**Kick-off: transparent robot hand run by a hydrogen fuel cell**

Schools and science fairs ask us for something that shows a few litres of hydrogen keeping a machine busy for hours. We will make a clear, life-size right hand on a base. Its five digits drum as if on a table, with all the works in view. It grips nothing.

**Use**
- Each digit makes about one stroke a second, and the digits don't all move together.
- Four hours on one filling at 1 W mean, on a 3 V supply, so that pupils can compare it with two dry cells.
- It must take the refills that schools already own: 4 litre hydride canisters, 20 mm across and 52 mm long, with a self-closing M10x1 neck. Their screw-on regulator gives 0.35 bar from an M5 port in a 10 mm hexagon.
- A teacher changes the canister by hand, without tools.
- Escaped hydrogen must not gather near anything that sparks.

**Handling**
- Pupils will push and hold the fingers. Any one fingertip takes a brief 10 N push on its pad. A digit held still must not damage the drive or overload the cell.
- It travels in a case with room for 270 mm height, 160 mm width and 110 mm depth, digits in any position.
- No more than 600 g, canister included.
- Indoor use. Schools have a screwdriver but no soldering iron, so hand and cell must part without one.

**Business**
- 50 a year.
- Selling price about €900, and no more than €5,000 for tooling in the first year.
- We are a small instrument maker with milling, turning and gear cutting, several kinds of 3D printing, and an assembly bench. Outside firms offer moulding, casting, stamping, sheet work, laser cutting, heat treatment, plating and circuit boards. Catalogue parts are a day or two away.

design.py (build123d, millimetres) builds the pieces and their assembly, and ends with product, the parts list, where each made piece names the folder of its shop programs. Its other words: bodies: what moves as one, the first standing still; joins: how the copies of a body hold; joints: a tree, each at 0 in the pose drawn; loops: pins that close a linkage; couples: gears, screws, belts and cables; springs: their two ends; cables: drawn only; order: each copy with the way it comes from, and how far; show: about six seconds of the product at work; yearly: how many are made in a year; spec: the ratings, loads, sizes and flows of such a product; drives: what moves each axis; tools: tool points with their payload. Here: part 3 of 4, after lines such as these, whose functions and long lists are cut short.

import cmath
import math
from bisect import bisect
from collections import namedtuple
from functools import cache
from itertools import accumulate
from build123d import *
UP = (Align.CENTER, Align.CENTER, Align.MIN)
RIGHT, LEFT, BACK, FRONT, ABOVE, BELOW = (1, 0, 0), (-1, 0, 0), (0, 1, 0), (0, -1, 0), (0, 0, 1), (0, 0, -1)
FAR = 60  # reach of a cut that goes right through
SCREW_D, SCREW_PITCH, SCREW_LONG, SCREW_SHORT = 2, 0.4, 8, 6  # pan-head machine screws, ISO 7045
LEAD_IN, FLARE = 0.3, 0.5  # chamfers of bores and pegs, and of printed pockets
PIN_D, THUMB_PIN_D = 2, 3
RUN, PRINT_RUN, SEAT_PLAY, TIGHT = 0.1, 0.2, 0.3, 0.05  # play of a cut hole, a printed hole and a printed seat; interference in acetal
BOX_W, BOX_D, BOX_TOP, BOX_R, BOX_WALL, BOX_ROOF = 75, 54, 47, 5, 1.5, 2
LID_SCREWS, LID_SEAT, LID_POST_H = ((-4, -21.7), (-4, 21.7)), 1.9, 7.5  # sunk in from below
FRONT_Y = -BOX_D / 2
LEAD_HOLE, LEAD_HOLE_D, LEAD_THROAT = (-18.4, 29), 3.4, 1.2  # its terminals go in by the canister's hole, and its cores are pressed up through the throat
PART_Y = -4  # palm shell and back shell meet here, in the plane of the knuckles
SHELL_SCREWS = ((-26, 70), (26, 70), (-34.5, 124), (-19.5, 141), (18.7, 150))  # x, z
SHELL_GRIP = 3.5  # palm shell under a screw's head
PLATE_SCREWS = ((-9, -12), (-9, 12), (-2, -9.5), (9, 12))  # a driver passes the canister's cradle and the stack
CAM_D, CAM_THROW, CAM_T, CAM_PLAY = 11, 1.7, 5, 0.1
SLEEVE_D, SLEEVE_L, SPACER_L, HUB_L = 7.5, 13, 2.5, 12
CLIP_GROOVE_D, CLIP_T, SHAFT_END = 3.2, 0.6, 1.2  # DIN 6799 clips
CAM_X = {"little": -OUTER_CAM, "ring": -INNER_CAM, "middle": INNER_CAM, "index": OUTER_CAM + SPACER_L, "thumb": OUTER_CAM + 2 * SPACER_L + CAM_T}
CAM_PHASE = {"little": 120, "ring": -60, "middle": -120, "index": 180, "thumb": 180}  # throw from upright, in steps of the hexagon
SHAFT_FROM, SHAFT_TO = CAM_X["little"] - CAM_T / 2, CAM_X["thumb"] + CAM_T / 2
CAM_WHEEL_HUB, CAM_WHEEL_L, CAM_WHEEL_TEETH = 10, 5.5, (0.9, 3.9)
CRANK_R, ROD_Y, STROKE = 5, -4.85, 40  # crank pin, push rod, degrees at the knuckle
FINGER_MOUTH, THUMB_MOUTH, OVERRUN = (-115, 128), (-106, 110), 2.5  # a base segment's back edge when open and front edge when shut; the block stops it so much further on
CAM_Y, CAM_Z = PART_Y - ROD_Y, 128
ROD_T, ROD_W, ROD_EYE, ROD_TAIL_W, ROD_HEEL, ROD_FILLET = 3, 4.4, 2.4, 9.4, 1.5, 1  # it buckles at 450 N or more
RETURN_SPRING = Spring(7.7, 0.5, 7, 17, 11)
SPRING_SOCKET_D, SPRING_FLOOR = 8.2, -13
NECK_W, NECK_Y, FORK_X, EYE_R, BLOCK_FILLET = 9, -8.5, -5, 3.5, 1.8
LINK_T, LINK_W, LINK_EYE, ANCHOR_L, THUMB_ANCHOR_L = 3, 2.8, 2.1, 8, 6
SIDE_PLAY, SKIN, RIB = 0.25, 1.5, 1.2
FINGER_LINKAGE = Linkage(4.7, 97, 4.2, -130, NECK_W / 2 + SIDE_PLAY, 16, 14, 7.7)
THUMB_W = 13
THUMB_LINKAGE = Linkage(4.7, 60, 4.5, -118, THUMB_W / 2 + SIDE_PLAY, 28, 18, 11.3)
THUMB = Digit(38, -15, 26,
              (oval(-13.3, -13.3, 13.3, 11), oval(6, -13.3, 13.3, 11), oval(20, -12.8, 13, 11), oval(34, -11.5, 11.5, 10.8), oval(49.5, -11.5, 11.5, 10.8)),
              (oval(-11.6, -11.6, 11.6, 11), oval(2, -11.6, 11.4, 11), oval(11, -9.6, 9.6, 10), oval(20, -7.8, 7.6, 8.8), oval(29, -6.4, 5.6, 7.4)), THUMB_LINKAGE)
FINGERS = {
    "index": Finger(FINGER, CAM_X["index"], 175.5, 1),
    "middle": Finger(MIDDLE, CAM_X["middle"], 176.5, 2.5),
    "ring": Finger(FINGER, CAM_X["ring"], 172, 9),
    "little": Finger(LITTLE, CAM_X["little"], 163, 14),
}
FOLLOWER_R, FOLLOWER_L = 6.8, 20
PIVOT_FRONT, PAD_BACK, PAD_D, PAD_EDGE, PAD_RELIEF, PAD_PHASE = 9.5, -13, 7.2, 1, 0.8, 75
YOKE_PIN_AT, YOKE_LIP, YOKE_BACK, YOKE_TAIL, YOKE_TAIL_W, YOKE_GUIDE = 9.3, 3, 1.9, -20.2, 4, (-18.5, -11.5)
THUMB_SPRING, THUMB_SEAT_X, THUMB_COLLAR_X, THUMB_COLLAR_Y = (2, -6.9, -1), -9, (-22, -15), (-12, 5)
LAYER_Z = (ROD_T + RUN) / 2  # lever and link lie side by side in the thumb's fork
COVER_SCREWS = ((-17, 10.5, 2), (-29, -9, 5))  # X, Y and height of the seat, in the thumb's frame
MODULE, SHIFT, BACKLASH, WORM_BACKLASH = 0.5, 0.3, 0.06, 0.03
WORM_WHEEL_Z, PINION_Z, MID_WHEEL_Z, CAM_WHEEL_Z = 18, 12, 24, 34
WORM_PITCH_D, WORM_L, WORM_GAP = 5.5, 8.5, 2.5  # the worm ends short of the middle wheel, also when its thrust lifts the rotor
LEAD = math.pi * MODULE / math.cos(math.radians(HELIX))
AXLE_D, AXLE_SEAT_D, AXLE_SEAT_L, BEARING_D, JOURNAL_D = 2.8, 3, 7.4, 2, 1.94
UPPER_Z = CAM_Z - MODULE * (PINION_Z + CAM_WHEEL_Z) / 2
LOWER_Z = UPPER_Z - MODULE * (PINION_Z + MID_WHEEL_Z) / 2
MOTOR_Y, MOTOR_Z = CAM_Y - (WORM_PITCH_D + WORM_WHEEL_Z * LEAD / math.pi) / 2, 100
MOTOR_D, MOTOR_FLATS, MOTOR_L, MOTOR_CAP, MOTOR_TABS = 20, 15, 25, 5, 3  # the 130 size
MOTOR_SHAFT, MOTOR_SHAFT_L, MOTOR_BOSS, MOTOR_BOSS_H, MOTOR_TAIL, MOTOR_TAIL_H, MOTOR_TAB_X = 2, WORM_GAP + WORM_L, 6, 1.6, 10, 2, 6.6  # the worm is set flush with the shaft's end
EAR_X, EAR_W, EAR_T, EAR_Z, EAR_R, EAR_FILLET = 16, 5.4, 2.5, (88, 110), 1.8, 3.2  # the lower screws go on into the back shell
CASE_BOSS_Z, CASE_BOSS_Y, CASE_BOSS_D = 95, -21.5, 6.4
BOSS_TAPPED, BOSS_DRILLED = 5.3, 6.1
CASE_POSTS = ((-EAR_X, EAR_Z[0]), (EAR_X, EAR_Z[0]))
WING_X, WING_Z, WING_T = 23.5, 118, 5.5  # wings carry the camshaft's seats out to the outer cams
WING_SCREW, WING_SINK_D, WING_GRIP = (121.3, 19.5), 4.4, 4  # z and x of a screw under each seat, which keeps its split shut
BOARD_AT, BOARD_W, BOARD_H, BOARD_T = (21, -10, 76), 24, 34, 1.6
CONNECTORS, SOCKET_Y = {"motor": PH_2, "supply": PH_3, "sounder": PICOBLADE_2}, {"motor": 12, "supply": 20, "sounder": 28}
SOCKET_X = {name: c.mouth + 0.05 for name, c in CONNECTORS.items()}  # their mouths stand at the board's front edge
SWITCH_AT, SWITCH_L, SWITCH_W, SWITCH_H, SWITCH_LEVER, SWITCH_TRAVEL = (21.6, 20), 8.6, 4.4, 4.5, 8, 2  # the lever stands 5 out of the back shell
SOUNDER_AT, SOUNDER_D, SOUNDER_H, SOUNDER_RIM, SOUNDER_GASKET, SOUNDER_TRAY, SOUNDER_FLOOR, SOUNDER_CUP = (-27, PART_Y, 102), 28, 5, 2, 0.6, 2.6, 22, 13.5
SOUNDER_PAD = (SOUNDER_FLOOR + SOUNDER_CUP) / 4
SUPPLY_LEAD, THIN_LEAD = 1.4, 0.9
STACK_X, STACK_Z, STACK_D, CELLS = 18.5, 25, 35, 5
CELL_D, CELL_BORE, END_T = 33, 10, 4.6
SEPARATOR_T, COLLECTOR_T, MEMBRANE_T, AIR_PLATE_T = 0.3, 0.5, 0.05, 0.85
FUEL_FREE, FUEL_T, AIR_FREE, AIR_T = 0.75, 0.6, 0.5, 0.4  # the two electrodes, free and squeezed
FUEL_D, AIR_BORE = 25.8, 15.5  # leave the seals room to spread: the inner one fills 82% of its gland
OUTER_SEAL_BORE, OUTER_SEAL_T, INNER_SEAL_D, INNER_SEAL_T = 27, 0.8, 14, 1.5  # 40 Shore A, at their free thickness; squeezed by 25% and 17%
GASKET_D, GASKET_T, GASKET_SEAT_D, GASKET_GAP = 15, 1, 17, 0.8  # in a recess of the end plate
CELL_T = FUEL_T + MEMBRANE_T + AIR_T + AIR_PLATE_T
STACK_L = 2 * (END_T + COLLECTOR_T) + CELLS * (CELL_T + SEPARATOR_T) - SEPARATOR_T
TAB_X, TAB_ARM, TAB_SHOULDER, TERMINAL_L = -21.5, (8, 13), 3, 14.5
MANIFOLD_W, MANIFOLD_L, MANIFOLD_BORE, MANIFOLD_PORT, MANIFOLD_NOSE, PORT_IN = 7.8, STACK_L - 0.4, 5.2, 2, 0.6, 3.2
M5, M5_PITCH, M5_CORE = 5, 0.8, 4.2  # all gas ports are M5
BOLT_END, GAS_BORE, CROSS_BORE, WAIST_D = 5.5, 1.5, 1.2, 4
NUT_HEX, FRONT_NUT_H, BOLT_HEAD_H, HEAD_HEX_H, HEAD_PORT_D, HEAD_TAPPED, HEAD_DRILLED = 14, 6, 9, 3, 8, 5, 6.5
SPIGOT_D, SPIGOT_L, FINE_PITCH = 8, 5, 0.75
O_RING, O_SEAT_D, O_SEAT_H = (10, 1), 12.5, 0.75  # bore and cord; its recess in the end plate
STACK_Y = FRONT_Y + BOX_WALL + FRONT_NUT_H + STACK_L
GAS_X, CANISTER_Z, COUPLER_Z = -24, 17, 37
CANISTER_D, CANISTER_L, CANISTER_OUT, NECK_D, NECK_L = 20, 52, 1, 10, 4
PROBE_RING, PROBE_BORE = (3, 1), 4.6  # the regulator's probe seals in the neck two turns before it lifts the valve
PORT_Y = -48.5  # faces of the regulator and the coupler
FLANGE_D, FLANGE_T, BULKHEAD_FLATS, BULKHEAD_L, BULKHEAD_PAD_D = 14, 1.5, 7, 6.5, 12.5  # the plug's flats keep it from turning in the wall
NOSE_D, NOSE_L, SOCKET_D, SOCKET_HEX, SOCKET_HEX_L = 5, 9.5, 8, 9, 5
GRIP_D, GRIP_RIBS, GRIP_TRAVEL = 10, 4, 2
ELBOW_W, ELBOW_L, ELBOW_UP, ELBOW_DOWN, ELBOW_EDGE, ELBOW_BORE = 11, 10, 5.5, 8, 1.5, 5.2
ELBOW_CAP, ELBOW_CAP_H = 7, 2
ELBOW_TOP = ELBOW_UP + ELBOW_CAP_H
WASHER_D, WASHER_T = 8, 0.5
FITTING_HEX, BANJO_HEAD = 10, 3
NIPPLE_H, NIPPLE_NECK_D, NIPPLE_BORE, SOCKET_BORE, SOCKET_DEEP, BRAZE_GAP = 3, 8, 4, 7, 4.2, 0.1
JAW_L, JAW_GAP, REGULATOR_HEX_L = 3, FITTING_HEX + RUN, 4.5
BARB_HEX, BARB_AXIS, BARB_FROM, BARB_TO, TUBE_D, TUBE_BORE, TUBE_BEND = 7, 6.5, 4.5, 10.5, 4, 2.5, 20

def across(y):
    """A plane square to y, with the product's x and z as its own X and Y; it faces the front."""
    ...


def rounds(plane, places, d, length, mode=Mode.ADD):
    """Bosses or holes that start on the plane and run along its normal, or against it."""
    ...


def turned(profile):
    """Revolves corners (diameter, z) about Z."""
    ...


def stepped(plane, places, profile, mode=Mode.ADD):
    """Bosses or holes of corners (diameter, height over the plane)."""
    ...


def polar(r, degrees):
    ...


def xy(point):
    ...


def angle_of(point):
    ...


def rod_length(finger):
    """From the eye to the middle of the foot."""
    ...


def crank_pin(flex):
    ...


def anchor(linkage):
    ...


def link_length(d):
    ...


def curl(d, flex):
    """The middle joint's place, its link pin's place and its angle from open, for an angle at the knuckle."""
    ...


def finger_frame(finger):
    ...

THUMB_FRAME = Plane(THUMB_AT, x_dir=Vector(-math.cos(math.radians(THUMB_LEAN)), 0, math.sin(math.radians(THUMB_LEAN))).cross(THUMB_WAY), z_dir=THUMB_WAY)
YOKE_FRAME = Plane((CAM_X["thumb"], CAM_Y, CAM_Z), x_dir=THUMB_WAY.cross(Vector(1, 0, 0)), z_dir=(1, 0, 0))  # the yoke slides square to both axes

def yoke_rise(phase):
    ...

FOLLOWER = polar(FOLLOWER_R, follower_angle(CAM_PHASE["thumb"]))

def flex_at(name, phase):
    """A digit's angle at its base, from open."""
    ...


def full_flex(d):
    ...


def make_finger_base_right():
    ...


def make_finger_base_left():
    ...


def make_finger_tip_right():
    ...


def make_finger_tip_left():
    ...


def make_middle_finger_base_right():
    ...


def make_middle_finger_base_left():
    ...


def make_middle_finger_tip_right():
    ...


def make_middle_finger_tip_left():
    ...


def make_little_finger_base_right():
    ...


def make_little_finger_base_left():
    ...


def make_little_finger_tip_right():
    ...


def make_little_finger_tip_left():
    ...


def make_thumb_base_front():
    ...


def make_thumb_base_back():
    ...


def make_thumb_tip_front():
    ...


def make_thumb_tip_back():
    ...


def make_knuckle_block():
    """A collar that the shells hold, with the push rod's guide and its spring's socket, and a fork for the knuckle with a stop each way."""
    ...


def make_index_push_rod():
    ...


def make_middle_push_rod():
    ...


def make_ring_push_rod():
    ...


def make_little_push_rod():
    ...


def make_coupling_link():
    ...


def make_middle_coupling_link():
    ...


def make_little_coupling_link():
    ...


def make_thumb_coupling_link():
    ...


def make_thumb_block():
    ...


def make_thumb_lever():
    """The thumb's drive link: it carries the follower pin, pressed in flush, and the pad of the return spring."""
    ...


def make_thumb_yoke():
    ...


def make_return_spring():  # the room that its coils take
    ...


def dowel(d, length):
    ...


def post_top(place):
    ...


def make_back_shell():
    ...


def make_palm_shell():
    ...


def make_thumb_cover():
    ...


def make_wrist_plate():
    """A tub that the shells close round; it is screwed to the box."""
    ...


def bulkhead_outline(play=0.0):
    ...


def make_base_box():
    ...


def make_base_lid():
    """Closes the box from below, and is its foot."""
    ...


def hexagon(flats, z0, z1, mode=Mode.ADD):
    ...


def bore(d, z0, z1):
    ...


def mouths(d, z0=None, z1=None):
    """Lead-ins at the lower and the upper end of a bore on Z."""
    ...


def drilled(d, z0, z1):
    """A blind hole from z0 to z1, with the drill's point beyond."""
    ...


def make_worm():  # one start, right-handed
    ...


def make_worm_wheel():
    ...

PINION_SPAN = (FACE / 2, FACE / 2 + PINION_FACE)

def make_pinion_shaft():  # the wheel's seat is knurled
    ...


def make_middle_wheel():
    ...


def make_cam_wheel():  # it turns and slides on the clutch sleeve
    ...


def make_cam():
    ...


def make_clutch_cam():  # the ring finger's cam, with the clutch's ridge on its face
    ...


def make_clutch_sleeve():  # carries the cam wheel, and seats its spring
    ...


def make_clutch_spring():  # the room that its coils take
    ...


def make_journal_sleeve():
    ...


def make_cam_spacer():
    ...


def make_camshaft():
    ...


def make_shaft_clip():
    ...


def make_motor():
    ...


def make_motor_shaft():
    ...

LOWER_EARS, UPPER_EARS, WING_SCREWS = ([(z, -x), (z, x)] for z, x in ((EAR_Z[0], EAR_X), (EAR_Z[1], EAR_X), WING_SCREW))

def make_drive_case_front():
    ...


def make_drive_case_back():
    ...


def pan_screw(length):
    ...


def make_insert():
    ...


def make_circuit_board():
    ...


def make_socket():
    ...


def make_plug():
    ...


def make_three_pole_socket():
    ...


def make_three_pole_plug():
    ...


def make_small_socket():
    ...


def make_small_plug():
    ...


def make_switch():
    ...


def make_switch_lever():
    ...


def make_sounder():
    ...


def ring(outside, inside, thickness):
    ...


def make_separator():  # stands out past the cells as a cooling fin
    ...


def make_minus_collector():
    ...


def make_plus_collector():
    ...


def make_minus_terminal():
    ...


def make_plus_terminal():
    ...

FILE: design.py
def make_outer_seal():
    return ring(CELL_D, OUTER_SEAL_BORE, OUTER_SEAL_T)


def make_inner_seal():
    return ring(INNER_SEAL_D, CELL_BORE, INNER_SEAL_T)


def make_end_gasket():
    return ring(GASKET_D, CELL_BORE, GASKET_T)


def make_fuel_electrode():  # both electrodes are drawn as squeezed
    return ring(FUEL_D, CELL_BORE, FUEL_T)


def make_membrane():
    return ring(CELL_D, CELL_BORE, MEMBRANE_T)


def make_air_electrode():
    return ring(CELL_D, AIR_BORE, AIR_T)


def make_air_plate():
    return ring(CELL_D, AIR_BORE, AIR_PLATE_T)


def make_end_plate():
    """Its outer face lies on Z = 0; the bore takes the manifold, and the recesses the O-ring and the gasket."""
    with BuildPart() as plate:
        Cylinder(STACK_D / 2, END_T, align=UP)
        chamfer(plate.edges().group_by(Axis.Z)[0], 0.5)
        bore(CELL_BORE, 0, END_T)
        bore(O_SEAT_D, 0, O_SEAT_H)
        bore(GASKET_SEAT_D, END_T - GASKET_GAP, END_T)
        mouths(CELL_BORE + 2 * LEAD_IN, z1=END_T - GASKET_GAP)
    return plate.part


MANIFOLD_D, MANIFOLD_AT = CELL_BORE - RUN, (STACK_L - MANIFOLD_L) / 2
PORTS = (PORT_IN, STACK_L - PORT_IN)  # cross holes of the tie bolt and the manifold


def make_manifold():
    """Its corners, chamfered at both ends, centre the layers and the end plates; hydrogen runs along its four flats."""
    with BuildPart() as manifold:
        Cylinder(MANIFOLD_D / 2, MANIFOLD_L, align=UP)
        chamfer(manifold.edges().filter_by(GeomType.CIRCLE), MANIFOLD_NOSE)
        Box(MANIFOLD_W, MANIFOLD_W, MANIFOLD_L, align=UP, mode=Mode.INTERSECT)
        bore(MANIFOLD_BORE, 0, MANIFOLD_L)
        with Locations(*[(0, 0, z - MANIFOLD_AT) for z in PORTS]):
            for turn in ((90, 0, 0), (0, 90, 0)):
                Cylinder(MANIFOLD_PORT / 2, FAR, rotation=turn, mode=Mode.SUBTRACT)
    return manifold.part


BOLT_L, RELIEF_L = STACK_L + BOLT_END, 1.2
BOLT_WAISTS = tuple((z - RELIEF_L, z + RELIEF_L) for z in PORTS)


def make_tie_bolt():  # its head is the gas inlet and sets its depth; manifold and end plates keep it off the cells
    waists = [corner for z0, z1 in BOLT_WAISTS for corner in ((M5, z0), (WAIST_D, z0), (WAIST_D, z1), (M5, z1))]
    with BuildPart() as bolt:
        hexagon(NUT_HEX, -HEAD_HEX_H, 0)
        turned([(0, -BOLT_HEAD_H), (HEAD_PORT_D, -BOLT_HEAD_H), (HEAD_PORT_D, 0), (M5, 0), *waists, (M5, BOLT_L - 0.5), (M5 - 1, BOLT_L), (0, BOLT_L)])
        bore(M5, -BOLT_HEAD_H, HEAD_TAPPED - BOLT_HEAD_H)
        drilled(M5_CORE, -BOLT_HEAD_H, HEAD_DRILLED - BOLT_HEAD_H)
        drilled(GAS_BORE, -BOLT_HEAD_H, BOLT_WAISTS[0][1])
        drilled(GAS_BORE, BOLT_L, BOLT_WAISTS[1][0])
        rounds(Plane.YZ, [(0, z) for z in PORTS], CROSS_BORE, M5, Mode.SUBTRACT)
    return bolt.part


def make_front_nut():
    """Its spigot goes through the box's wall and carries the bleed valve."""
    root, top = FRONT_NUT_H, FRONT_NUT_H + SPIGOT_L
    with BuildPart() as nut:
        hexagon(NUT_HEX, 0, root)
        turned([(0, root), (SPIGOT_D - 1, root), (SPIGOT_D - 1, root + RELIEF_L), (SPIGOT_D, root + RELIEF_L), (SPIGOT_D, top - 0.4), (SPIGOT_D - 0.8, top), (0, top)])
        bore(M5, 0, top)
    return nut.part


def o_ring(inside, cord):
    with BuildPart() as seal:
        Torus((inside + cord) / 2, cord / 2)
    return seal.part


def make_o_ring():
    return o_ring(*O_RING)


def make_probe_ring():
    return o_ring(*PROBE_RING)


def head_corners(flats, top):
    return [(0.98 * flats, top), (1.16 * flats, top - 0.052 * flats)]


def hex_head(flats, z0, z1):
    """A hexagon whose upper corners are turned off."""
    with BuildPart() as head:
        turned([(0, z0), (1.16 * flats, z0), *head_corners(flats, z1)[::-1], (0, z1)])
        hexagon(flats, z0, z1, Mode.INTERSECT)
    add(head.part)


def make_panel_nut():
    with BuildPart() as nut:
        hex_head(FITTING_HEX, 0, 2)
        bore(SPIGOT_D, 0, 2)
    return nut.part


BLEED_H, BLEED_STUD, BLEED_STEM, BLEED_TRAVEL = 4, 3.5, 2.5, 1


def make_bleed_valve():
    with BuildPart() as valve:
        turned([(0, -BLEED_STUD), (M5, -BLEED_STUD), (M5, 0), (8, 0), (8, BLEED_H - 0.8), (6.4, BLEED_H), (0, BLEED_H)])
        bore(BLEED_STEM + 0.04, 0, BLEED_H)
        bore(CROSS_BORE, -BLEED_STUD, 0)
    return valve.part


def make_bleed_stem():
    top = BLEED_H + BLEED_TRAVEL
    with BuildPart() as stem:
        turned([(0, BLEED_TRAVEL), (BLEED_STEM, BLEED_TRAVEL), (BLEED_STEM, top), (5.5, top), (5.5, top + 0.8), (4.5, top + 1.3), (0, top + 1.3)])
    return stem.part


# ---------------------------------------------------------------- Gas supply. Z points to the front, from the box's wall
PORT_OUT = FRONT_Y - PORT_Y
PORT_DEEP = 5.5
NECK_FROM, NECK_TO = CANISTER_OUT + 2, CANISTER_OUT + 2 + NECK_L
PROBE_GROOVE = (NECK_FROM + 1.2, NECK_FROM + 2.6)


def make_canister():
    foot = CANISTER_OUT - CANISTER_L
    with BuildPart() as canister:
        turned([(0, foot), (CANISTER_D - 2, foot), (CANISTER_D, foot + 1), (CANISTER_D, CANISTER_OUT - 0.5), (NECK_D + 4, NECK_FROM), (NECK_D, NECK_FROM), (NECK_D, NECK_TO), (0, NECK_TO)])
        bore(PROBE_BORE, NECK_FROM + 0.4, NECK_TO)
        mouths(PROBE_BORE + 2 * LEAD_IN, z1=NECK_TO)
        bore(GAS_BORE + 0.6, -10, FAR)
    return canister.part


def make_regulator():  # its piston and spring are drawn as one with it
    start, floor, (low, high) = NECK_FROM, NECK_TO + 0.5, PROBE_GROOVE
    with BuildPart() as regulator:
        hex_head(13, start, start + 6)
        turned([(0, start + 6), (11, start + 6), (11, start + 8), (13, start + 8.6), (13, start + 13), (12, PORT_OUT - REGULATOR_HEX_L), (0, PORT_OUT - REGULATOR_HEX_L)])
        hexagon(FITTING_HEX, PORT_OUT - REGULATOR_HEX_L, PORT_OUT)
        bore(NECK_D, start, floor)
        stepped(Plane.XY, [(0, 0)], [(2, start - 0.4), (2, low - 0.6), (3.8, low - 0.6), (3.8, low), (PROBE_RING[0], low), (PROBE_RING[0], high), (PROBE_BORE - RUN, high), (PROBE_BORE - RUN, floor)])  # probe
        bore(CROSS_BORE, 0, PORT_OUT)
        bore(M5, PORT_OUT - PORT_DEEP, PORT_OUT)
    return regulator.part


NOSE_END, SOCKET_HEX_FROM = FLANGE_T + NOSE_L, PORT_OUT - SOCKET_HEX_L
STEM_L = BARB_TO - BARB_FROM


def make_coupler_plug():
    with BuildPart() as plug:
        stepped(Plane.XY, [(0, 0)], [(FLANGE_D, 0), (FLANGE_D, FLANGE_T), (NOSE_D, FLANGE_T), (NOSE_D, 4), (NOSE_D - 1, 4.5), (NOSE_D - 1, 5.5), (NOSE_D, 6), (NOSE_D, NOSE_END - 1), (NOSE_D - 1.6, NOSE_END)])  # grooved for the socket's balls
        extrude(bulkhead_outline(), amount=-BULKHEAD_L)
        rounds(Plane.XY, [(0, 0)], TUBE_BORE + 0.3, -BULKHEAD_L - STEM_L)
        bore(GAS_BORE, -FAR, FAR)
    return plug.part

def make_coupler_socket():
    with BuildPart() as socket:
        stepped(Plane.XY, [(0, 0)], [(SOCKET_D + 1, FLANGE_T), (SOCKET_D + 1, FLANGE_T + 0.5), (SOCKET_D, FLANGE_T + 0.5), (SOCKET_D, SOCKET_HEX_FROM)])
        hex_head(SOCKET_HEX, SOCKET_HEX_FROM, PORT_OUT)
        bore(NOSE_D + 0.04, FLANGE_T, NOSE_END)
        mouths(NOSE_D + 2 * FLARE, z0=FLANGE_T)
        bore(GAS_BORE, FLANGE_T, PORT_OUT)
        bore(M5, PORT_OUT - PORT_DEEP, PORT_OUT)
    return socket.part


def make_coupler_sleeve():
    start, end = FLANGE_T + 0.5, SOCKET_HEX_FROM - GRIP_TRAVEL
    with BuildPart() as grip:
        rounds(Plane.XY.offset(start), [(0, 0)], GRIP_D, end - start)
        for k in range(GRIP_RIBS):
            add(Pos(0, 0, end - 2.2 * (k + 1)) * ring(FLANGE_D, GRIP_D - 0.8, 0.8), mode=Mode.SUBTRACT)
        bore(SOCKET_D + 0.04, start, end)
    return grip.part


def elbow_outline(jaws=0):
    with BuildSketch() as outline:
        with Locations((0, jaws / 2)):
            Rectangle(ELBOW_W, ELBOW_L + jaws)
        chamfer(outline.vertices(), ELBOW_EDGE)
    return outline.sketch


def elbow_bores():
    """The bolt goes through along Y, and the nipple's socket opens downward."""
    rounds(across(ELBOW_L), [(0, 0)], ELBOW_BORE, FAR, Mode.SUBTRACT)
    bore(SOCKET_BORE, -ELBOW_DOWN, SOCKET_DEEP - ELBOW_DOWN)
    bore(NIPPLE_BORE, -ELBOW_DOWN, 0)


def make_elbow():
    """A banjo block with a hexagon cap."""
    with BuildPart() as elbow:
        extrude(Plane.XY.offset(-ELBOW_DOWN) * elbow_outline(), amount=ELBOW_DOWN + ELBOW_UP)
        hexagon(ELBOW_CAP, ELBOW_UP, ELBOW_TOP)
        elbow_bores()
    return elbow.part


def make_regulator_elbow():
    """A banjo block whose seat lies between two jaws."""
    seat, tip, half = ELBOW_L / 2, ELBOW_L / 2 + JAW_L, JAW_GAP / 2
    with BuildPart() as elbow:
        extrude(Plane.XY.offset(-ELBOW_DOWN) * elbow_outline(JAW_L), amount=ELBOW_DOWN + ELBOW_TOP)
        with BuildSketch(Plane.YZ):
            Polygon((seat, -half), (tip - LEAD_IN, -half), (tip, -half - LEAD_IN), (tip, half + LEAD_IN), (tip - LEAD_IN, half), (seat, half), align=None)
        extrude(amount=ELBOW_W, both=True, mode=Mode.SUBTRACT)
        elbow_bores()
    return elbow.part


BANJO_L = ELBOW_L + 2 * WASHER_T + M5
BANJO_PORT = WASHER_T + ELBOW_L / 2
BANJO_WAIST = (BANJO_PORT - 2.5, BANJO_PORT + 2.5)


def make_banjo_bolt():
    """Set with thread lock and tightened once, to 0.8 N m, which puts 110 MPa in its waist; the cross hole goes through one wall."""
    with BuildPart() as bolt:
        hex_head(FITTING_HEX, 0, BANJO_HEAD)
        turned([(0, 0), (M5, 0), (M5, -BANJO_WAIST[0]), (WAIST_D, -BANJO_WAIST[0]), (WAIST_D, -BANJO_WAIST[1]), (M5, -BANJO_WAIST[1]), (M5, 0.5 - BANJO_L), (M5 - 1, -BANJO_L), (0, -BANJO_L)])
        drilled(GAS_BORE, -BANJO_L, 1 - BANJO_PORT)
        rounds(Plane.YZ, [(0, -BANJO_PORT)], CROSS_BORE, M5, Mode.SUBTRACT)
    return bolt.part


NIPPLE_SHOULDER = (COUPLER_Z - CANISTER_Z) / 2 - ELBOW_DOWN
NIPPLE_HALF, NIPPLE_END_D = NIPPLE_SHOULDER + SOCKET_DEEP - 0.2, SOCKET_BORE - BRAZE_GAP
NIPPLE_END = ((NIPPLE_END_D - 2 * LEAD_IN, NIPPLE_HALF), (NIPPLE_END_D, NIPPLE_HALF - LEAD_IN), (NIPPLE_END_D, NIPPLE_SHOULDER), (NIPPLE_NECK_D, NIPPLE_SHOULDER), (NIPPLE_NECK_D, NIPPLE_H / 2))


def make_nipple():
    half = [(2 * FITTING_HEX, NIPPLE_H / 2), *NIPPLE_END[::-1], (NIPPLE_BORE, NIPPLE_HALF)]
    with BuildPart() as nipple:
        turned([(d, -z) for d, z in half[::-1]] + half)
        hexagon(FITTING_HEX, -NIPPLE_HALF, NIPPLE_HALF, Mode.INTERSECT)
    return nipple.part


def make_sealing_washer():
    return ring(WASHER_D, M5 + 0.1, WASHER_T)


def make_barb_elbow():
    out = Plane.YZ
    with BuildPart() as barb:
        turned([(0, -BLEED_STUD), (M5, -BLEED_STUD), (M5, 0), (BARB_HEX, 0), (BARB_HEX, BARB_AXIS + 2.5), (0, BARB_AXIS + 2.5)])
        hex_head(BARB_HEX + 1, 0, 3)
        rounds(out, [(0, BARB_AXIS)], TUBE_D, BARB_FROM)
        rounds(out, [(0, BARB_AXIS)], TUBE_BORE + 0.3, BARB_TO)
        bore(GAS_BORE, -BLEED_STUD, BARB_AXIS + 1)
        rounds(out, [(0, BARB_AXIS)], 1.8, BARB_TO, Mode.SUBTRACT)
    return barb.part


# The tube's X runs from the coupler's axis toward the stack's, and its Y from the box's front to the back
REAR_PORT_Y = STACK_Y + BOLT_HEAD_H
TUBE_SPAN, TUBE_BACK = complex(STACK_X - GAS_X, STACK_Z - COUPLER_Z), REAR_PORT_Y + WASHER_T + BARB_AXIS - FRONT_Y


def tube_path():
    with BuildLine() as path:
        FilletPolyline((0, BULKHEAD_L), (0, TUBE_BACK), (abs(TUBE_SPAN) - BARB_FROM, TUBE_BACK), radius=TUBE_BEND)
    return path.line


def make_gas_tube():
    with BuildPart() as tube:
        with BuildSketch(across(BULKHEAD_L)):
            Circle(TUBE_D / 2)
            Circle(TUBE_BORE / 2, mode=Mode.SUBTRACT)
        sweep(path=tube_path())
    return tube.part


# ---------------------------------------------------------------- Places
def at(point, degrees=0.0, z=0.0):
    return Location((*xy(complex(point)), z), (0, 0, degrees))


def crosswise(z, x=0.0, degrees=0.0):
    """On one of the three shafts that cross the palm."""
    return Plane((x, CAM_Y, z), x_dir=(0, 0, 1), z_dir=(1, 0, 0)).location * Rot(0, 0, degrees)


def facing(x, y, z):
    return Plane((x, y, z), x_dir=(1, 0, 0), z_dir=(0, -1, 0)).location


OVER, ALONG = Rot(180, 0, 0), Rot(0, 90, 0)
Pose = namedtuple("Pose", "frame flex curl base tip link")


def posed(frame, d, flex, link_z=0.0):
    joint, pin, angle = curl(d, flex)
    place, start = frame.location, anchor(d.linkage)
    return Pose(frame, flex, angle, place * at(0, d.rest + flex), place * at(joint, d.rest + flex + d.bend + angle), place * at(start, angle_of(pin - start), link_z))


POSES = {name: posed(finger_frame(f), f.digit, flex_at(name, CAM_PHASE[name])) for name, f in FINGERS.items()}
POSES["thumb"] = posed(THUMB_FRAME, THUMB, flex_at("thumb", CAM_PHASE["thumb"]), LAYER_Z)
DIGITS = {**{name: f.digit for name, f in FINGERS.items()}, "thumb": THUMB}
YOKE = YOKE_FRAME.location * Pos(yoke_rise(CAM_PHASE["thumb"]), 0)


def rod_and_spring(name):
    """The eye follows the finger's fan and the foot stays in its cam's track, so a rod rocks a little both ways."""
    finger, frame, crank = FINGERS[name], POSES[name].frame.location, crank_pin(POSES[name].flex)
    length = rod_length(finger) + CAM_D / 2
    lean, rock = angle_of(complex(length, crank.imag - ROD_Y)), angle_of(complex(length, crank.real * math.tan(math.radians(finger.fan))))
    return frame * at(crank, lean) * Rot(0, rock, 0), frame * Pos(SPRING_FLOOR - RETURN_SPRING.fitted, ROD_Y) * ALONG


ROD_AT, SPRING_AT = ({name: rod_and_spring(name)[k] for name in FINGERS} for k in (0, 1))
SPRING_AT["thumb"] = THUMB_FRAME.location * Pos(THUMB_SEAT_X, *THUMB_SPRING[1:]) * ALONG
CAM_AT = {name: crosswise(CAM_Z, CAM_X[name], CAM_PHASE[name]) for name in POSES}
CLUTCH_SPRING_AT = crosswise(CAM_Z, CAM_WHEEL_L - HUB_L / 2)


def joint_pins(name):
    d = DIGITS[name]
    return [POSES[name].tip * at(point, z=-d.linkage.joint_pin / 2) for point in (0, polar(d.linkage.crank, d.linkage.crank_angle - d.bend))]


HALF_TOOTH = 180 / PINION_Z
WORM_TURN = 90 - 360 * ((LOWER_Z - MOTOR_Z - WORM_GAP) / LEAD - 0.5)
MOTOR_AT = Pos(0, MOTOR_Y, MOTOR_Z)
BOARD = Plane(BOARD_AT, x_dir=(0, 1, 0), z_dir=(1, 0, 0)).location
SOCKET_AT = {name: BOARD * Pos(SOCKET_X[name], SOCKET_Y[name], BOARD_T) for name in CONNECTORS}
SWITCH = BOARD * Pos(*SWITCH_AT, BOARD_T)
SOUNDER = Plane(SOUNDER_AT, x_dir=(0, -1, 0), z_dir=(-1, 0, 0)).location
STACK = facing(STACK_X, STACK_Y, STACK_Z)
CELL_AT = [END_T + COLLECTOR_T + k * (CELL_T + SEPARATOR_T) for k in range(CELLS)]
COLLECTOR_AT = [STACK * Pos(0, 0, z) for z in (END_T, CELL_AT[-1] + CELL_T)]
TERMINAL_AT = [place * Pos(TAB_X, TAB_ARM[0]) for place in COLLECTOR_AT]
PLATE_AT = (STACK, STACK * Pos(0, 0, STACK_L) * OVER)
BLEED = STACK * Pos(0, 0, STACK_L + FRONT_NUT_H + SPIGOT_L + WASHER_T)
CANISTER, COUPLER = facing(GAS_X, FRONT_Y, CANISTER_Z), facing(GAS_X, FRONT_Y, COUPLER_Z)
ELBOW_Y, BRIDGE_Z = PORT_Y - WASHER_T - ELBOW_L / 2, (CANISTER_Z + COUPLER_Z) / 2
BARB_AT = facing(STACK_X, REAR_PORT_Y + WASHER_T, STACK_Z) * Rot(0, 0, angle_of(-TUBE_SPAN)) * OVER
WASHER_AT = [*[port * Pos(0, 0, PORT_OUT + k * (WASHER_T + ELBOW_L)) for k in (0, 1) for port in (COUPLER, CANISTER)], *[place * Pos(0, 0, -WASHER_T) for place in (BARB_AT, BLEED)]]
INSERT_AT = {
    "Back shell-1": [*[facing(x, post_top((x, z)), z) for x, z in SHELL_SCREWS], *[facing(x, CAM_Y + EAR_T, z) for x, z in CASE_POSTS]],
    "Palm shell-1": [THUMB_FRAME.location * Pos(*seat) for seat in COVER_SCREWS],
    "Wrist plate-1": [Pos(x, y, BOX_TOP) * OVER for x, y in PLATE_SCREWS],
    "Base box-1": [Pos(x, y, LID_SEAT + SKIN) * OVER for x, y in LID_SCREWS],
}


def layers(z):
    return [STACK * Pos(0, 0, cell + z) for cell in CELL_AT]


if __name__ == "__main__":
    index, middle, ring_finger, little, thumb = POSES.values()
    fingers, twins = (index, middle, ring_finger, little), (index, ring_finger)
    base_left, base_right, tip_left, tip_right = make_finger_base_left(), make_finger_base_right(), make_finger_tip_left(), make_finger_tip_right()
    block, link, spring, cam = make_knuckle_block(), make_coupling_link(), make_return_spring(), make_cam()
    pinion, journal, spacer, clip = make_pinion_shaft(), make_journal_sleeve(), make_cam_spacer(), make_shaft_clip()
    end_plate, gasket, separator, end_ring, panel_nut = make_end_plate(), make_end_gasket(), make_separator(), make_o_ring(), make_panel_nut()
    outer_seal, inner_seal, anode, membrane, cathode, air_plate = make_outer_seal(), make_inner_seal(), make_fuel_electrode(), make_membrane(), make_air_electrode(), make_air_plate()
    banjo, washer = make_banjo_bolt(), make_sealing_washer()
    long_screw, short_screw, insert = pan_screw(SCREW_LONG), pan_screw(SCREW_SHORT), make_insert()
    assembly = Compound(children=[
        Location() * make_base_box(),  # Base box-1
        Location() * make_base_lid(),  # Base lid-1
        Location() * make_wrist_plate(),  # Wrist plate-1
        Location() * make_back_shell(),  # Back shell-1
        Location() * make_palm_shell(),  # Palm shell-1
        Location() * make_thumb_cover(),  # Thumb cover-1
        *[facing(x, PART_Y - SHELL_GRIP, z) * long_screw for x, z in SHELL_SCREWS],  # Long screw
        *[facing(side * EAR_X, CAM_Y - EAR_T, z) * long_screw for z in EAR_Z for side in (-1, 1)],  # Long screw
        *[facing(x, CAM_Y - WING_GRIP, z) * long_screw for z, x in WING_SCREWS],  # Long screw
        facing(0, CASE_BOSS_Y - SKIN, CASE_BOSS_Z) * short_screw,  # Short screw-1
        *[THUMB_FRAME.location * Pos(x, y, seat + SKIN) * short_screw for x, y, seat in COVER_SCREWS],  # Short screw
        *[Pos(x, y, BOX_TOP - BOX_ROOF) * OVER * short_screw for x, y in PLATE_SCREWS],  # Short screw
        *[Pos(x, y, LID_SEAT) * OVER * short_screw for x, y in LID_SCREWS],  # Short screw
        *[place * insert for places in INSERT_AT.values() for place in places],  # Insert
        *[f.frame.location * block for f in fingers],  # Knuckle block
        ROD_AT["index"] * make_index_push_rod(),  # Index push rod-1
        ROD_AT["middle"] * make_middle_push_rod(),  # Middle push rod-1
        ROD_AT["ring"] * make_ring_push_rod(),  # Ring push rod-1
        ROD_AT["little"] * make_little_push_rod(),  # Little push rod-1
        *[place * spring for place in SPRING_AT.values()],  # Return spring
        *[f.link * link for f in twins],  # Coupling link
        middle.link * make_middle_coupling_link(),  # Middle coupling link-1
        little.link * make_little_coupling_link(),  # Little coupling link-1
        *[f.base * base_left for f in twins],  # Finger base left
        *[f.base * base_right for f in twins],  # Finger base right
        *[f.tip * tip_left for f in twins],  # Finger tip left
        *[f.tip * tip_right for f in twins],  # Finger tip right
        middle.base * make_middle_finger_base_left(),  # Middle finger base left-1
        middle.base * make_middle_finger_base_right(),  # Middle finger base right-1
        middle.tip * make_middle_finger_tip_left(),  # Middle finger tip left-1
        middle.tip * make_middle_finger_tip_right(),  # Middle finger tip right-1
        little.base * make_little_finger_base_left(),  # Little finger base left-1
        little.base * make_little_finger_base_right(),  # Little finger base right-1
        little.tip * make_little_finger_tip_left(),  # Little finger tip left-1
        little.tip * make_little_finger_tip_right(),  # Little finger tip right-1
        *[f.base * at(0, z=-FINGER_LINKAGE.knuckle_pin / 2) * dowel(PIN_D, FINGER_LINKAGE.knuckle_pin) for f in fingers],  # Knuckle pin
        *[f.frame.location * at(crank_pin(f.flex), z=-FINGER_LINKAGE.joint_pin / 2) * dowel(PIN_D, FINGER_LINKAGE.joint_pin) for f in fingers],  # Crank pin
        *[f.frame.location * at(anchor(FINGER_LINKAGE), z=NECK_W / 2 - ANCHOR_L) * dowel(PIN_D, ANCHOR_L) for f in fingers],  # Anchor pin
        *[place * dowel(PIN_D, FINGER_LINKAGE.joint_pin) for name in FINGERS for place in joint_pins(name)],  # Joint pin
        YOKE * make_thumb_yoke(),  # Thumb yoke-1
        THUMB_FRAME.location * make_thumb_block(),  # Thumb block-1
        THUMB_FRAME.location * at(0, z=-LAYER_Z) * make_thumb_lever(),  # Thumb lever-1
        thumb.link * make_thumb_coupling_link(),  # Thumb coupling link-1
        thumb.base * make_thumb_base_back(),  # Thumb base back-1
        thumb.base * make_thumb_base_front(),  # Thumb base front-1
        thumb.tip * make_thumb_tip_back(),  # Thumb tip back-1
        thumb.tip * make_thumb_tip_front(),  # Thumb tip front-1
        thumb.base * at(0, z=PIVOT_FRONT - THUMB_LINKAGE.knuckle_pin) * dowel(THUMB_PIN_D, THUMB_LINKAGE.knuckle_pin),  # Thumb pivot pin-1
        THUMB_FRAME.location * at(anchor(THUMB_LINKAGE), z=THUMB_W / 2 - THUMB_ANCHOR_L) * dowel(PIN_D, THUMB_ANCHOR_L),  # Thumb anchor pin-1
        THUMB_FRAME.location * at(FOLLOWER, z=ROD_T / 2 - LAYER_Z - FOLLOWER_L) * dowel(THUMB_PIN_D, FOLLOWER_L),  # Follower pin-1
        *[place * dowel(PIN_D, THUMB_LINKAGE.joint_pin) for place in joint_pins("thumb")],  # Thumb joint pin
        Location() * make_drive_case_front(),  # Drive case front-1
        Location() * make_drive_case_back(),  # Drive case back-1
        MOTOR_AT * make_motor(),  # Motor-1
        MOTOR_AT * make_motor_shaft(),  # Motor shaft-1
        MOTOR_AT * at(0, WORM_TURN, WORM_GAP) * make_worm(),  # Worm-1
        crosswise(LOWER_Z) * make_worm_wheel(),  # Worm wheel-1
        crosswise(LOWER_Z, 0, HALF_TOOTH) * pinion,  # Pinion shaft-1
        crosswise(UPPER_Z, 0, HALF_TOOTH) * OVER * pinion,  # Pinion shaft-2
        crosswise(UPPER_Z, AXLE_SEAT_L - PINION_SPAN[0]) * OVER * make_middle_wheel(),  # Middle wheel-1
        crosswise(CAM_Z) * make_camshaft(),  # Camshaft-1
        crosswise(CAM_Z, -HUB_L / 2) * make_cam_wheel(),  # Cam wheel-1
        CLUTCH_SPRING_AT * make_clutch_spring(),  # Clutch spring-1
        crosswise(CAM_Z, HUB_L / 2) * OVER * make_clutch_sleeve(),  # Clutch sleeve-1
        CAM_AT["ring"] * make_clutch_cam(),  # Clutch cam-1
        *[CAM_AT[name] * cam for name in ("index", "middle", "little", "thumb")],  # Cam
        *[crosswise(CAM_Z, CAM_X[name] + CAM_T / 2) * journal for name in ("little", "middle")],  # Journal sleeve
        *[crosswise(CAM_Z, CAM_X[name] - CAM_T / 2 - SPACER_L) * spacer for name in ("index", "thumb")],  # Cam spacer
        *[crosswise(CAM_Z, x) * clip for x in (SHAFT_FROM - CLIP_T - 0.05, SHAFT_TO + 0.05)],  # Shaft clip
        BOARD * make_circuit_board(),  # Circuit board-1
        SOCKET_AT["motor"] * make_socket(),  # Socket-1
        SOCKET_AT["motor"] * make_plug(),  # Plug-1
        SOCKET_AT["supply"] * make_three_pole_socket(),  # Three-pole socket-1
        SOCKET_AT["supply"] * make_three_pole_plug(),  # Three-pole plug-1
        SOCKET_AT["sounder"] * make_small_socket(),  # Small socket-1
        SOCKET_AT["sounder"] * make_small_plug(),  # Small plug-1
        SWITCH * make_switch(),  # Switch-1
        SWITCH * make_switch_lever(),  # Switch lever-1
        SOUNDER * make_sounder(),  # Sounder-1
        STACK * make_tie_bolt(),  # Tie bolt-1
        STACK * Pos(0, 0, MANIFOLD_AT) * make_manifold(),  # Manifold-1
        STACK * at(0, 30, STACK_L) * make_front_nut(),  # Front nut-1
        *[place * Pos(0, 0, O_SEAT_H / 2) * end_ring for place in PLATE_AT],  # O-ring
        *[place * end_plate for place in PLATE_AT],  # End plate
        *[place * Pos(0, 0, END_T - (GASKET_GAP + GASKET_T) / 2) * gasket for place in PLATE_AT],  # End gasket
        COLLECTOR_AT[0] * make_minus_collector(),  # Minus collector-1
        COLLECTOR_AT[1] * make_plus_collector(),  # Plus collector-1
        TERMINAL_AT[0] * make_minus_terminal(),  # Minus terminal-1
        TERMINAL_AT[1] * make_plus_terminal(),  # Plus terminal-1
        *[place * separator for place in layers(CELL_T)[:-1]],  # Separator
        *[place * outer_seal for place in layers((FUEL_T - OUTER_SEAL_T) / 2)],  # Outer seal
        *[place * anode for place in layers(0)],  # Fuel electrode
        *[place * membrane for place in layers(FUEL_T)],  # Membrane
        *[place * inner_seal for place in layers(CELL_T - (AIR_T + AIR_PLATE_T + INNER_SEAL_T) / 2)],  # Inner seal
        *[place * cathode for place in layers(FUEL_T + MEMBRANE_T)],  # Air electrode
        *[place * air_plate for place in layers(CELL_T - AIR_PLATE_T)],  # Air plate
        *[place * panel_nut for place in (facing(STACK_X, FRONT_Y, STACK_Z), COUPLER * Pos(0, 0, -2 * BOX_WALL) * OVER)],  # Panel nut
        BLEED * make_bleed_valve(),  # Bleed valve-1
        BLEED * make_bleed_stem(),  # Bleed stem-1
        CANISTER * make_canister(),  # Canister-1
        CANISTER * make_regulator(),  # Regulator-1
        CANISTER * Pos(0, 0, sum(PROBE_GROOVE) / 2) * make_probe_ring(),  # Probe ring-1
        COUPLER * make_coupler_plug(),  # Coupler plug-1
        COUPLER * make_coupler_socket(),  # Coupler socket-1
        COUPLER * make_coupler_sleeve(),  # Coupler sleeve-1
        Pos(GAS_X, ELBOW_Y, COUPLER_Z) * make_elbow(),  # Elbow-1
        Pos(GAS_X, ELBOW_Y, CANISTER_Z) * Rot(0, 180, 0) * make_regulator_elbow(),  # Regulator elbow-1
        Pos(GAS_X, ELBOW_Y, BRIDGE_Z) * make_nipple(),  # Nipple-1
        *[port * Pos(0, 0, PORT_OUT + ELBOW_L + 2 * WASHER_T) * banjo for port in (COUPLER, CANISTER)],  # Banjo bolt
        *[place * washer for place in WASHER_AT],  # Sealing washer
        BARB_AT * make_barb_elbow(),  # Barb elbow-1
        Pos(GAS_X, FRONT_Y, COUPLER_Z) * Rot(0, -angle_of(TUBE_SPAN), 0) * make_gas_tube(),  # Gas tube-1
    ])


# ---------------------------------------------------------------- The product
CREAM = "#e9dcb4 plastic"


def made(material, finish, *names, **more):
    return {name: {"folder": name.lower().replace(" ", "_"), "material": material, "finish": finish, **more} for name in names}


def bought(what, material, finish, grams, **more):
    return {"bought": what, "material": material, "finish": finish, "grams": grams, **more}


def thread(male, d, pitch, z0, z1):
    return {"male": male, "d": d, "pitch": pitch, "from": [0, 0, z0], "to": [0, 0, z1]}


def m5(male, z0, z1):
    return thread(male, M5, M5_PITCH, z0, z1)


def m2(x, y, z, depth):
    """A tapped hole that runs toward the back."""
    return {"male": False, "d": SCREW_D, "pitch": SCREW_PITCH, "from": [x, y, z], "to": [x, y + depth, z]}


def numbers(name, *ks):
    return [f"{name}-{k}" for k in ks]


def put(copies, way=None, travel=None, **more):
    return {"put": [copies] if isinstance(copies, str) else copies, **({"from": tuple(way), "travel": travel} if way else {}), **more}


def rolled_in(copies, pinion_at, teeth, seat_d):
    """A wheel meets the pinion below it, and rolls round it until its journals lie in their seats."""
    pinion, wheel = MODULE * PINION_Z / 2, MODULE * teeth / 2
    lean = math.degrees(math.asin(seat_d / 2 / (pinion + wheel)))
    touch, away = polar(pinion, lean / 2), polar(2, lean)
    return put(copies, turn={"at": (0, CAM_Y + touch.imag, pinion_at + touch.real), "axis": LEFT, "angle": round(lean * (pinion + wheel) / wheel, 1)}, path=[(0, away.imag, away.real), (0, 25, 0)])


def group(name, *steps):
    return {"group": name, "steps": list(steps)}


def spot(place, *point):
    return tuple(round(v, 3) for v in (place * Pos(*point)).position) if point else spot(place, 0, 0, 0)


def way_of(place, *point):
    return Vector(spot(place, *point)) - Vector(spot(place))


def hinge(name, on, moves, place, axis, **more):
    return {"name": name, "type": "hinge", "on": on, "moves": moves, "at": spot(place), "axis": tuple(axis), **more}


Kit = namedtuple("Kit", "block rod spring link base tip pivot crank anchor pins")


def finger_kit(k, name, size, copy, link):
    base, tip = [[f"{size} {part} {side}-{copy}" for side in ("left", "right")] for part in ("base", "tip")]
    return Kit(f"Knuckle block-{k}", f"{name} push rod-1", f"Return spring-{k}", link, base, tip, f"Knuckle pin-{k}", f"Crank pin-{k}", f"Anchor pin-{k}", numbers("Joint pin", 2 * k - 1, 2 * k))


KITS = {
    "index": finger_kit(1, "Index", "Finger", 1, "Coupling link-1"),
    "middle": finger_kit(2, "Middle", "Middle finger", 1, "Middle coupling link-1"),
    "ring": finger_kit(3, "Ring", "Finger", 2, "Coupling link-2"),
    "little": finger_kit(4, "Little", "Little finger", 1, "Little coupling link-1"),
    "thumb": Kit("Thumb block-1", "Thumb lever-1", "Return spring-5", "Thumb coupling link-1", ["Thumb base back-1", "Thumb base front-1"], ["Thumb tip back-1", "Thumb tip front-1"],
                 "Thumb pivot pin-1", "Follower pin-1", "Thumb anchor pin-1", numbers("Thumb joint pin", 1, 2)),
}
CAMS = {"index": "Cam-1", "middle": "Cam-2", "ring": "Clutch cam-1", "little": "Cam-3", "thumb": "Cam-4"}
CAM_STACK = (CAMS["little"], "Journal sleeve-1", CAMS["ring"], "Cam wheel-1", "Clutch spring-1", "Clutch sleeve-1", CAMS["middle"], "Journal sleeve-2", "Cam spacer-1", CAMS["index"], "Cam spacer-2", CAMS["thumb"])
SOCKETS, PLUGS = ["Socket-1", "Three-pole socket-1", "Small socket-1"], ["Plug-1", "Three-pole plug-1", "Small plug-1"]
INSERTS = {host: numbers("Insert", *range(last - len(places) + 1, last + 1)) for (host, places), last in zip(INSERT_AT.items(), accumulate(map(len, INSERT_AT.values())))}
bodies = {
    "frame": [],
    "camshaft": ["Camshaft-1", *CAM_STACK, *numbers("Shaft clip", 1, 2)],
    "upper axle": ["Pinion shaft-2", "Middle wheel-1"], "lower axle": ["Pinion shaft-1", "Worm wheel-1"], "rotor": ["Motor shaft-1", "Worm-1"],
    "switch": ["Switch lever-1"], "bleed stem": ["Bleed stem-1"],
    "gas pack": ["Canister-1", "Regulator-1", "Probe ring-1", "Coupler socket-1", "Nipple-1", "Elbow-1", "Regulator elbow-1", *numbers("Banjo bolt", 1, 2), *numbers("Sealing washer", 1, 2, 3, 4)],
    "coupler sleeve": ["Coupler sleeve-1"],
}
joints = [
    *[hinge(name, "frame", name, crosswise(z), RIGHT) for name, z in (("camshaft", CAM_Z), ("upper axle", UPPER_Z), ("lower axle", LOWER_Z))],
    hinge("rotor", "frame", "rotor", MOTOR_AT, ABOVE),
    {"name": "switch", "type": "slide", "on": "frame", "moves": "switch", "at": spot(SWITCH, SWITCH_H / 2, 0, SWITCH_W / 2), "axis": BELOW, "range": [0, SWITCH_TRAVEL], "holds_by": ["Switch-1", "Switch lever-1"]},
    {"name": "bleed", "type": "slide", "on": "frame", "moves": "bleed stem", "at": spot(BLEED, 0, 0, BLEED_H), "axis": BACK, "range": [0, BLEED_TRAVEL], "holds_by": ["Bleed valve-1", "Bleed stem-1"]},  # its own spring shuts it
    {"name": "gas pack", "type": "slide", "on": "frame", "moves": "gas pack", "at": spot(CANISTER), "axis": FRONT, "range": [0, CANISTER_L], "comes_out": True,
     "holds_by": ["Coupler plug-1", "Coupler socket-1"], "after": {"coupler sleeve": GRIP_TRAVEL}},
    {"name": "coupler sleeve", "type": "slide", "on": "gas pack", "moves": "coupler sleeve", "at": spot(COUPLER, 0, 0, NOSE_END), "axis": FRONT, "range": [0, GRIP_TRAVEL],
     "holds_by": ["Coupler socket-1", "Coupler sleeve-1"]},  # its own spring locks it
]
joins, loops, springs, digit_steps = [], [], [], []

for name, kit in KITS.items():
    pose, d = POSES[name], DIGITS[name]
    along, pins_way = pose.frame.x_dir, pose.frame.z_dir
    flexes = (-OVERRUN, full_flex(d))
    bodies |= {f"{name} base": [*kit.base, kit.pivot, kit.crank], f"{name} tip": [*kit.tip, *kit.pins], f"{name} link": [kit.link]}
    joints += [
        hinge(f"{name} knuckle", "frame", f"{name} base", pose.base, pins_way, range=[round(f - pose.flex, 1) for f in flexes]),
        hinge(f"{name} outer joint", f"{name} base", f"{name} tip", pose.tip, pins_way, range=[round(curl(d, f)[2] - pose.curl, 1) for f in flexes]),
        hinge(f"{name} link", "frame", f"{name} link", pose.link, pins_way),
    ]
    loops.append({"between": [f"{name} link", f"{name} tip"], "at": spot(pose.link, link_length(d), 0, 0), "axis": tuple(pins_way)})
    joins += [[*kit.base, "glue"], [*kit.tip, "glue"], [kit.anchor, kit.block, "press"]]  # the base segment's cheeks also shut the anchor pin in
    if d is THUMB:
        up = YOKE_FRAME.x_dir
        bodies["thumb base"].append(kit.rod)
        bodies["thumb yoke"] = ["Thumb yoke-1"]
        joints.append({"name": "thumb yoke", "type": "slide", "on": "frame", "moves": "thumb yoke", "at": spot(YOKE_FRAME.location, sum(YOKE_GUIDE) / 2, YOKE_LIP / 2, 0), "axis": tuple(up),
                       "range": [-0.05, round(yoke_rise(0) - yoke_rise(CAM_PHASE[name]) + 0.05, 2)]})
        loops.append({"between": ["thumb yoke", "camshaft"], "type": "slot", "at": spot(CAM_AT[name], CAM_THROW, 0, 0), "axis": RIGHT, "along": BACK})
        # The spring keeps the follower pin on the yoke's top, along which it slides as in a slot
        loops.append({"between": ["thumb yoke", "thumb base"], "type": "slot", "at": spot(THUMB_FRAME.location, *xy(FOLLOWER), 3 - FOLLOWER_L), "axis": tuple(pins_way), "along": tuple(up.cross(pins_way))})
        joins += [[kit.crank, kit.rod, "press"], [kit.crank, kit.base[0], "glue"], *[[kit.pivot, half, "glue"] for half in kit.base]]
        core = [put(kit.block), put(kit.spring, along, 20), put(kit.rod, along, 30), put(kit.crank, -pins_way, 10)]
        ends = ("frame", "thumb base")
    else:
        bodies[f"{name} rod"] = [kit.rod]
        centre = spot(CAM_AT[name], CAM_THROW, 0, 0)
        joints.append(hinge(f"{name} rod", f"{name} base", f"{name} rod", ROD_AT[name], pins_way, range=[-1.5, 1.5]) | {"type": "ball"})  # the eye has play enough to rock on its pin
        loops.append({"between": ["frame", f"{name} rod"], "type": "slot", "at": (centre[0], CAM_Y, centre[2]), "axis": RIGHT, "along": ABOVE})  # the shells' guide
        # The foot stands between the cam's rims, and the spring keeps it on the track, which slides along it
        loops.append({"between": [f"{name} rod", "camshaft"], "type": "slot", "at": centre, "axis": ABOVE, "along": BACK})
        core = [put(kit.rod), put(kit.spring, way_of(ROD_AT[name], 1, 0, 0), 35), put(kit.block, along, 25), put(kit.crank, pins_way, 20)]
        ends = (f"{name} rod", "frame")
    springs.append({"copy": kit.spring, "from": [ends[0], spot(SPRING_AT[name])], "to": [ends[1], spot(SPRING_AT[name], 0, 0, RETURN_SPRING.fitted)]})
    digit_steps.append(group(name, *core, put(kit.link, way_of(pose.link, 1, 0, 0), 20), put(kit.anchor, pins_way, 15), put(kit.pivot, pins_way, 20),
                             put(kit.base[0], -pins_way, 30), put(kit.base[1], pins_way, 20), put(kit.pins, pins_way, 25), put(kit.tip[0], -pins_way, 20), put(kit.tip[1], pins_way, 20)))

CELL_STACK = [copy for k in range(1, CELLS + 1) for copy in (f"Outer seal-{k}", f"Fuel electrode-{k}", f"Membrane-{k}", f"Inner seal-{k}", f"Air electrode-{k}", f"Air plate-{k}", f"Separator-{k}" if k < CELLS else "Plus collector-1")]
MOTOR_RPM, MOTOR_TORQUE, EFFICIENCY = 5600, 0.00075, 0.4  # N m; the worm takes most of the loss
MOTOR = f"small brushed DC motor 130, low-current winding, 3 V, 0.3 A, {MOTOR_RPM} rpm at {MOTOR_TORQUE} N m"
SLIDE_SWITCH = f"slide switch SPDT, 8.6 x 4.4, 2 mm travel, lever {SWITCH_LEVER}, right angle, 0.1 A"
BLEED_VALVE = "push-button bleed valve M5, spring return"
COUPLER_SOCKET = "micro quick coupler socket, series 20, self-closing, ball lock with a pull sleeve, port M5"
RATIO = WORM_WHEEL_Z * MID_WHEEL_Z * CAM_WHEEL_Z / PINION_Z**2


def wire(d, colour, start, *between, end):
    """A lead from one terminal to another; each end is a place and the way the lead runs there."""
    points = [Vector(p) for p in (start[0], *between, end[0])]
    ways = [start[1], *(((b - a).normalized() + (c - b).normalized()).normalized() for a, b, c in zip(points, points[1:], points[2:])), end[1]]
    return {"d": d, "finish": f"{colour} plastic", "through": [["frame", tuple(p), tuple(way)] for p, way in zip(points, ways)]}


def plug_pole(name, side):
    c = CONNECTORS[name]
    return spot(SOCKET_AT[name], -c.mouth - c.plug_out, side * c.pins[-1], c.h / 2), BACK


def stack_terminal(k):
    return spot(TERMINAL_AT[k], 0, -TERMINAL_L, 0.7), BELOW


def twin_lead(side):
    """One core's way out of the box's front, across it and in at the wrist."""
    aside = side * Vector(-1, 0, 1).normalized() * (SUPPLY_LEAD + RUN) / 2
    x, z = LEAD_HOLE
    return [Vector(p) + aside for p in ((x, FRONT_Y + 6, z), (x, FRONT_Y + BOX_WALL / 2, z), (x + 3.5, -32, z + 1), (-4.5, -33, 40), (0.5, -30.5, 47.5), (1.5, -24, 50.5))]


def motor_tab(side):
    return spot(MOTOR_AT, side * MOTOR_TAB_X, 0, -MOTOR_L - MOTOR_TABS), BELOW


def sounder_pad(side):
    return spot(SOUNDER, side * 1.5, -SOUNDER_PAD, -SOUNDER_TRAY - 1.3), (0.6, -0.8, 0)


# One rail: the five-cell stack gives 3 V at 0.5 A (4.5 V unloaded) through two push-on terminals and the thick red twin lead to socket J2 (PH, three poles),
# then through a 0.5 A resettable fuse and a high-side MOSFET to the board's storage capacitor and its ATtiny85V.
# The slide switch, which is also the stop, works that MOSFET's gate and carries 45 microamps.
# Motor: 0.3 A (under 0.5 A when the clutch jumps), from socket J1 (PH, two poles) by the thin red and black leads, switched on its low side by a MOSFET with a flyback diode.
# Sounder: 65 mA, from socket J3 (PicoBlade) by the green leads, switched at the tune's pitch by a second MOSFET.
# The twin lead is knotted behind the box's wall against a pull; it is drawn without the knot
# There is no brake, encoder, sensor or fan.
cables = [
    wire(SUPPLY_LEAD, "red", stack_terminal(1), (-6.2, -18.3, 13.5), (-9.5, -21, 19), (-9.5, -18.5, 27), (-14, -16, 32), *twin_lead(1),
         (0.5, -17.5, 53.5), (-4, -16.5, 60), (-13, -17, 67), (-19, -17.5, 76), (-14, -19.5, 83), (0, -20, 88), (8, -20.5, 93), (19.5, -19.5, 97), end=plug_pole("supply", 1)),
    wire(SUPPLY_LEAD, "red", stack_terminal(0), (-6, -0.5, 13.5), (-9, 2.5, 19), (-9.5, -3.5, 27.5), (-14.5, -13, 29.5), *twin_lead(-1), (3, -18, 53), (9, -16.5, 62), (16.5, -17.5, 72), (16.5, -18.5, 84),
         (19.5, -19.5, 92), end=plug_pole("supply", -1)),
    wire(THIN_LEAD, "red", motor_tab(1), (8, -9, 67.5), (12, -14, 67), (14.5, -16, 75), (15.5, -16.5, 84), (20, -17.5, 89), end=plug_pole("motor", 1)),
    wire(THIN_LEAD, "black", motor_tab(-1), (-7.5, -9.5, 67.5), (-8, -16, 68.5), (-3.5, -19, 72), (4, -19.5, 70), (11, -19.5, 70), (15, -20.3, 78), (19, -20.2, 85), (23, -17.5, 87), end=plug_pole("motor", -1)),
    wire(THIN_LEAD, "green", sounder_pad(1), (-20, -12, 94), (-14, -19, 96), (-4, -19, 101), (8, -19.5, 104), (20, -19, 106), end=plug_pole("sounder", 1)),
    wire(THIN_LEAD, "green", sounder_pad(-1), (-19.5, -7, 95), (-17.5, -13.5, 98), (-12, -17.5, 93), (-3, -17.2, 85), (5, -17.5, 77.5), (11, -18.5, 80), (12.5, -18, 92), (17, -18.5, 101), (22.5, -17, 103), end=plug_pole("sounder", -1)),
]

product = {
    "name": "Fuel cell powered five-finger robot hand",
    "yearly": 50,
    "pieces": {
        **made("resin", "clear", "Back shell", "Palm shell", "Thumb cover", "Thumb base back", "Thumb base front", "Thumb tip back", "Thumb tip front",
               *[f"{size} {part} {side}" for size in ("Finger", "Middle finger", "Little finger") for part in ("base", "tip") for side in ("left", "right")]),
        **made("resin", "clear", "Base box", "Base lid"),  # milky, as they are left unpolished
        # Gears, cams and seats get silicone grease, which polycarbonate bears
        **made("PC", "clear", "Drive case front", threads=[m2(0, CASE_BOSS_Y, CASE_BOSS_Z, BOSS_TAPPED)]),
        **made("PC", "clear", "Drive case back", threads=[m2(x, CAM_Y, z, WING_T) for z, x in UPPER_EARS + WING_SCREWS]),
        **made("resin", "#e4e4e8 plastic", "Wrist plate"),
        **made("acetal (POM)", CREAM, "Knuckle block", "Thumb block", "Index push rod", "Middle push rod", "Ring push rod", "Little push rod", "Thumb lever",
               "Coupling link", "Middle coupling link", "Little coupling link", "Thumb coupling link",
               "Cam", "Cam wheel", "Middle wheel", "Worm wheel", "Clutch sleeve", "Journal sleeve", "Cam spacer", "Manifold"),
        **made("aluminium 7075-T6", "aluminium", "Thumb yoke"),
        **made("spring steel", "steel", "Return spring", "Clutch spring"),
        **made("brass C360", "brass", "Worm", "Pinion shaft", "Clutch cam"),
        **made("stainless steel 420", "stainless steel", "Camshaft"),
        **made("stainless steel 303", "stainless steel", "Tie bolt", threads=[m5(True, BOLT_WAISTS[1][1], BOLT_L), m5(False, -BOLT_HEAD_H, HEAD_TAPPED - BOLT_HEAD_H)]),
        **made("stainless steel 303", "stainless steel", "Front nut", threads=[m5(False, 0, FRONT_NUT_H + SPIGOT_L), thread(True, SPIGOT_D, FINE_PITCH, FRONT_NUT_H + RELIEF_L, FRONT_NUT_H + SPIGOT_L)]),
        **made("stainless steel 316", "stainless steel", "Separator", "Minus collector", "Plus collector"),
        **made("phenolic laminate", "#cfc9b4 plastic", "End plate"),
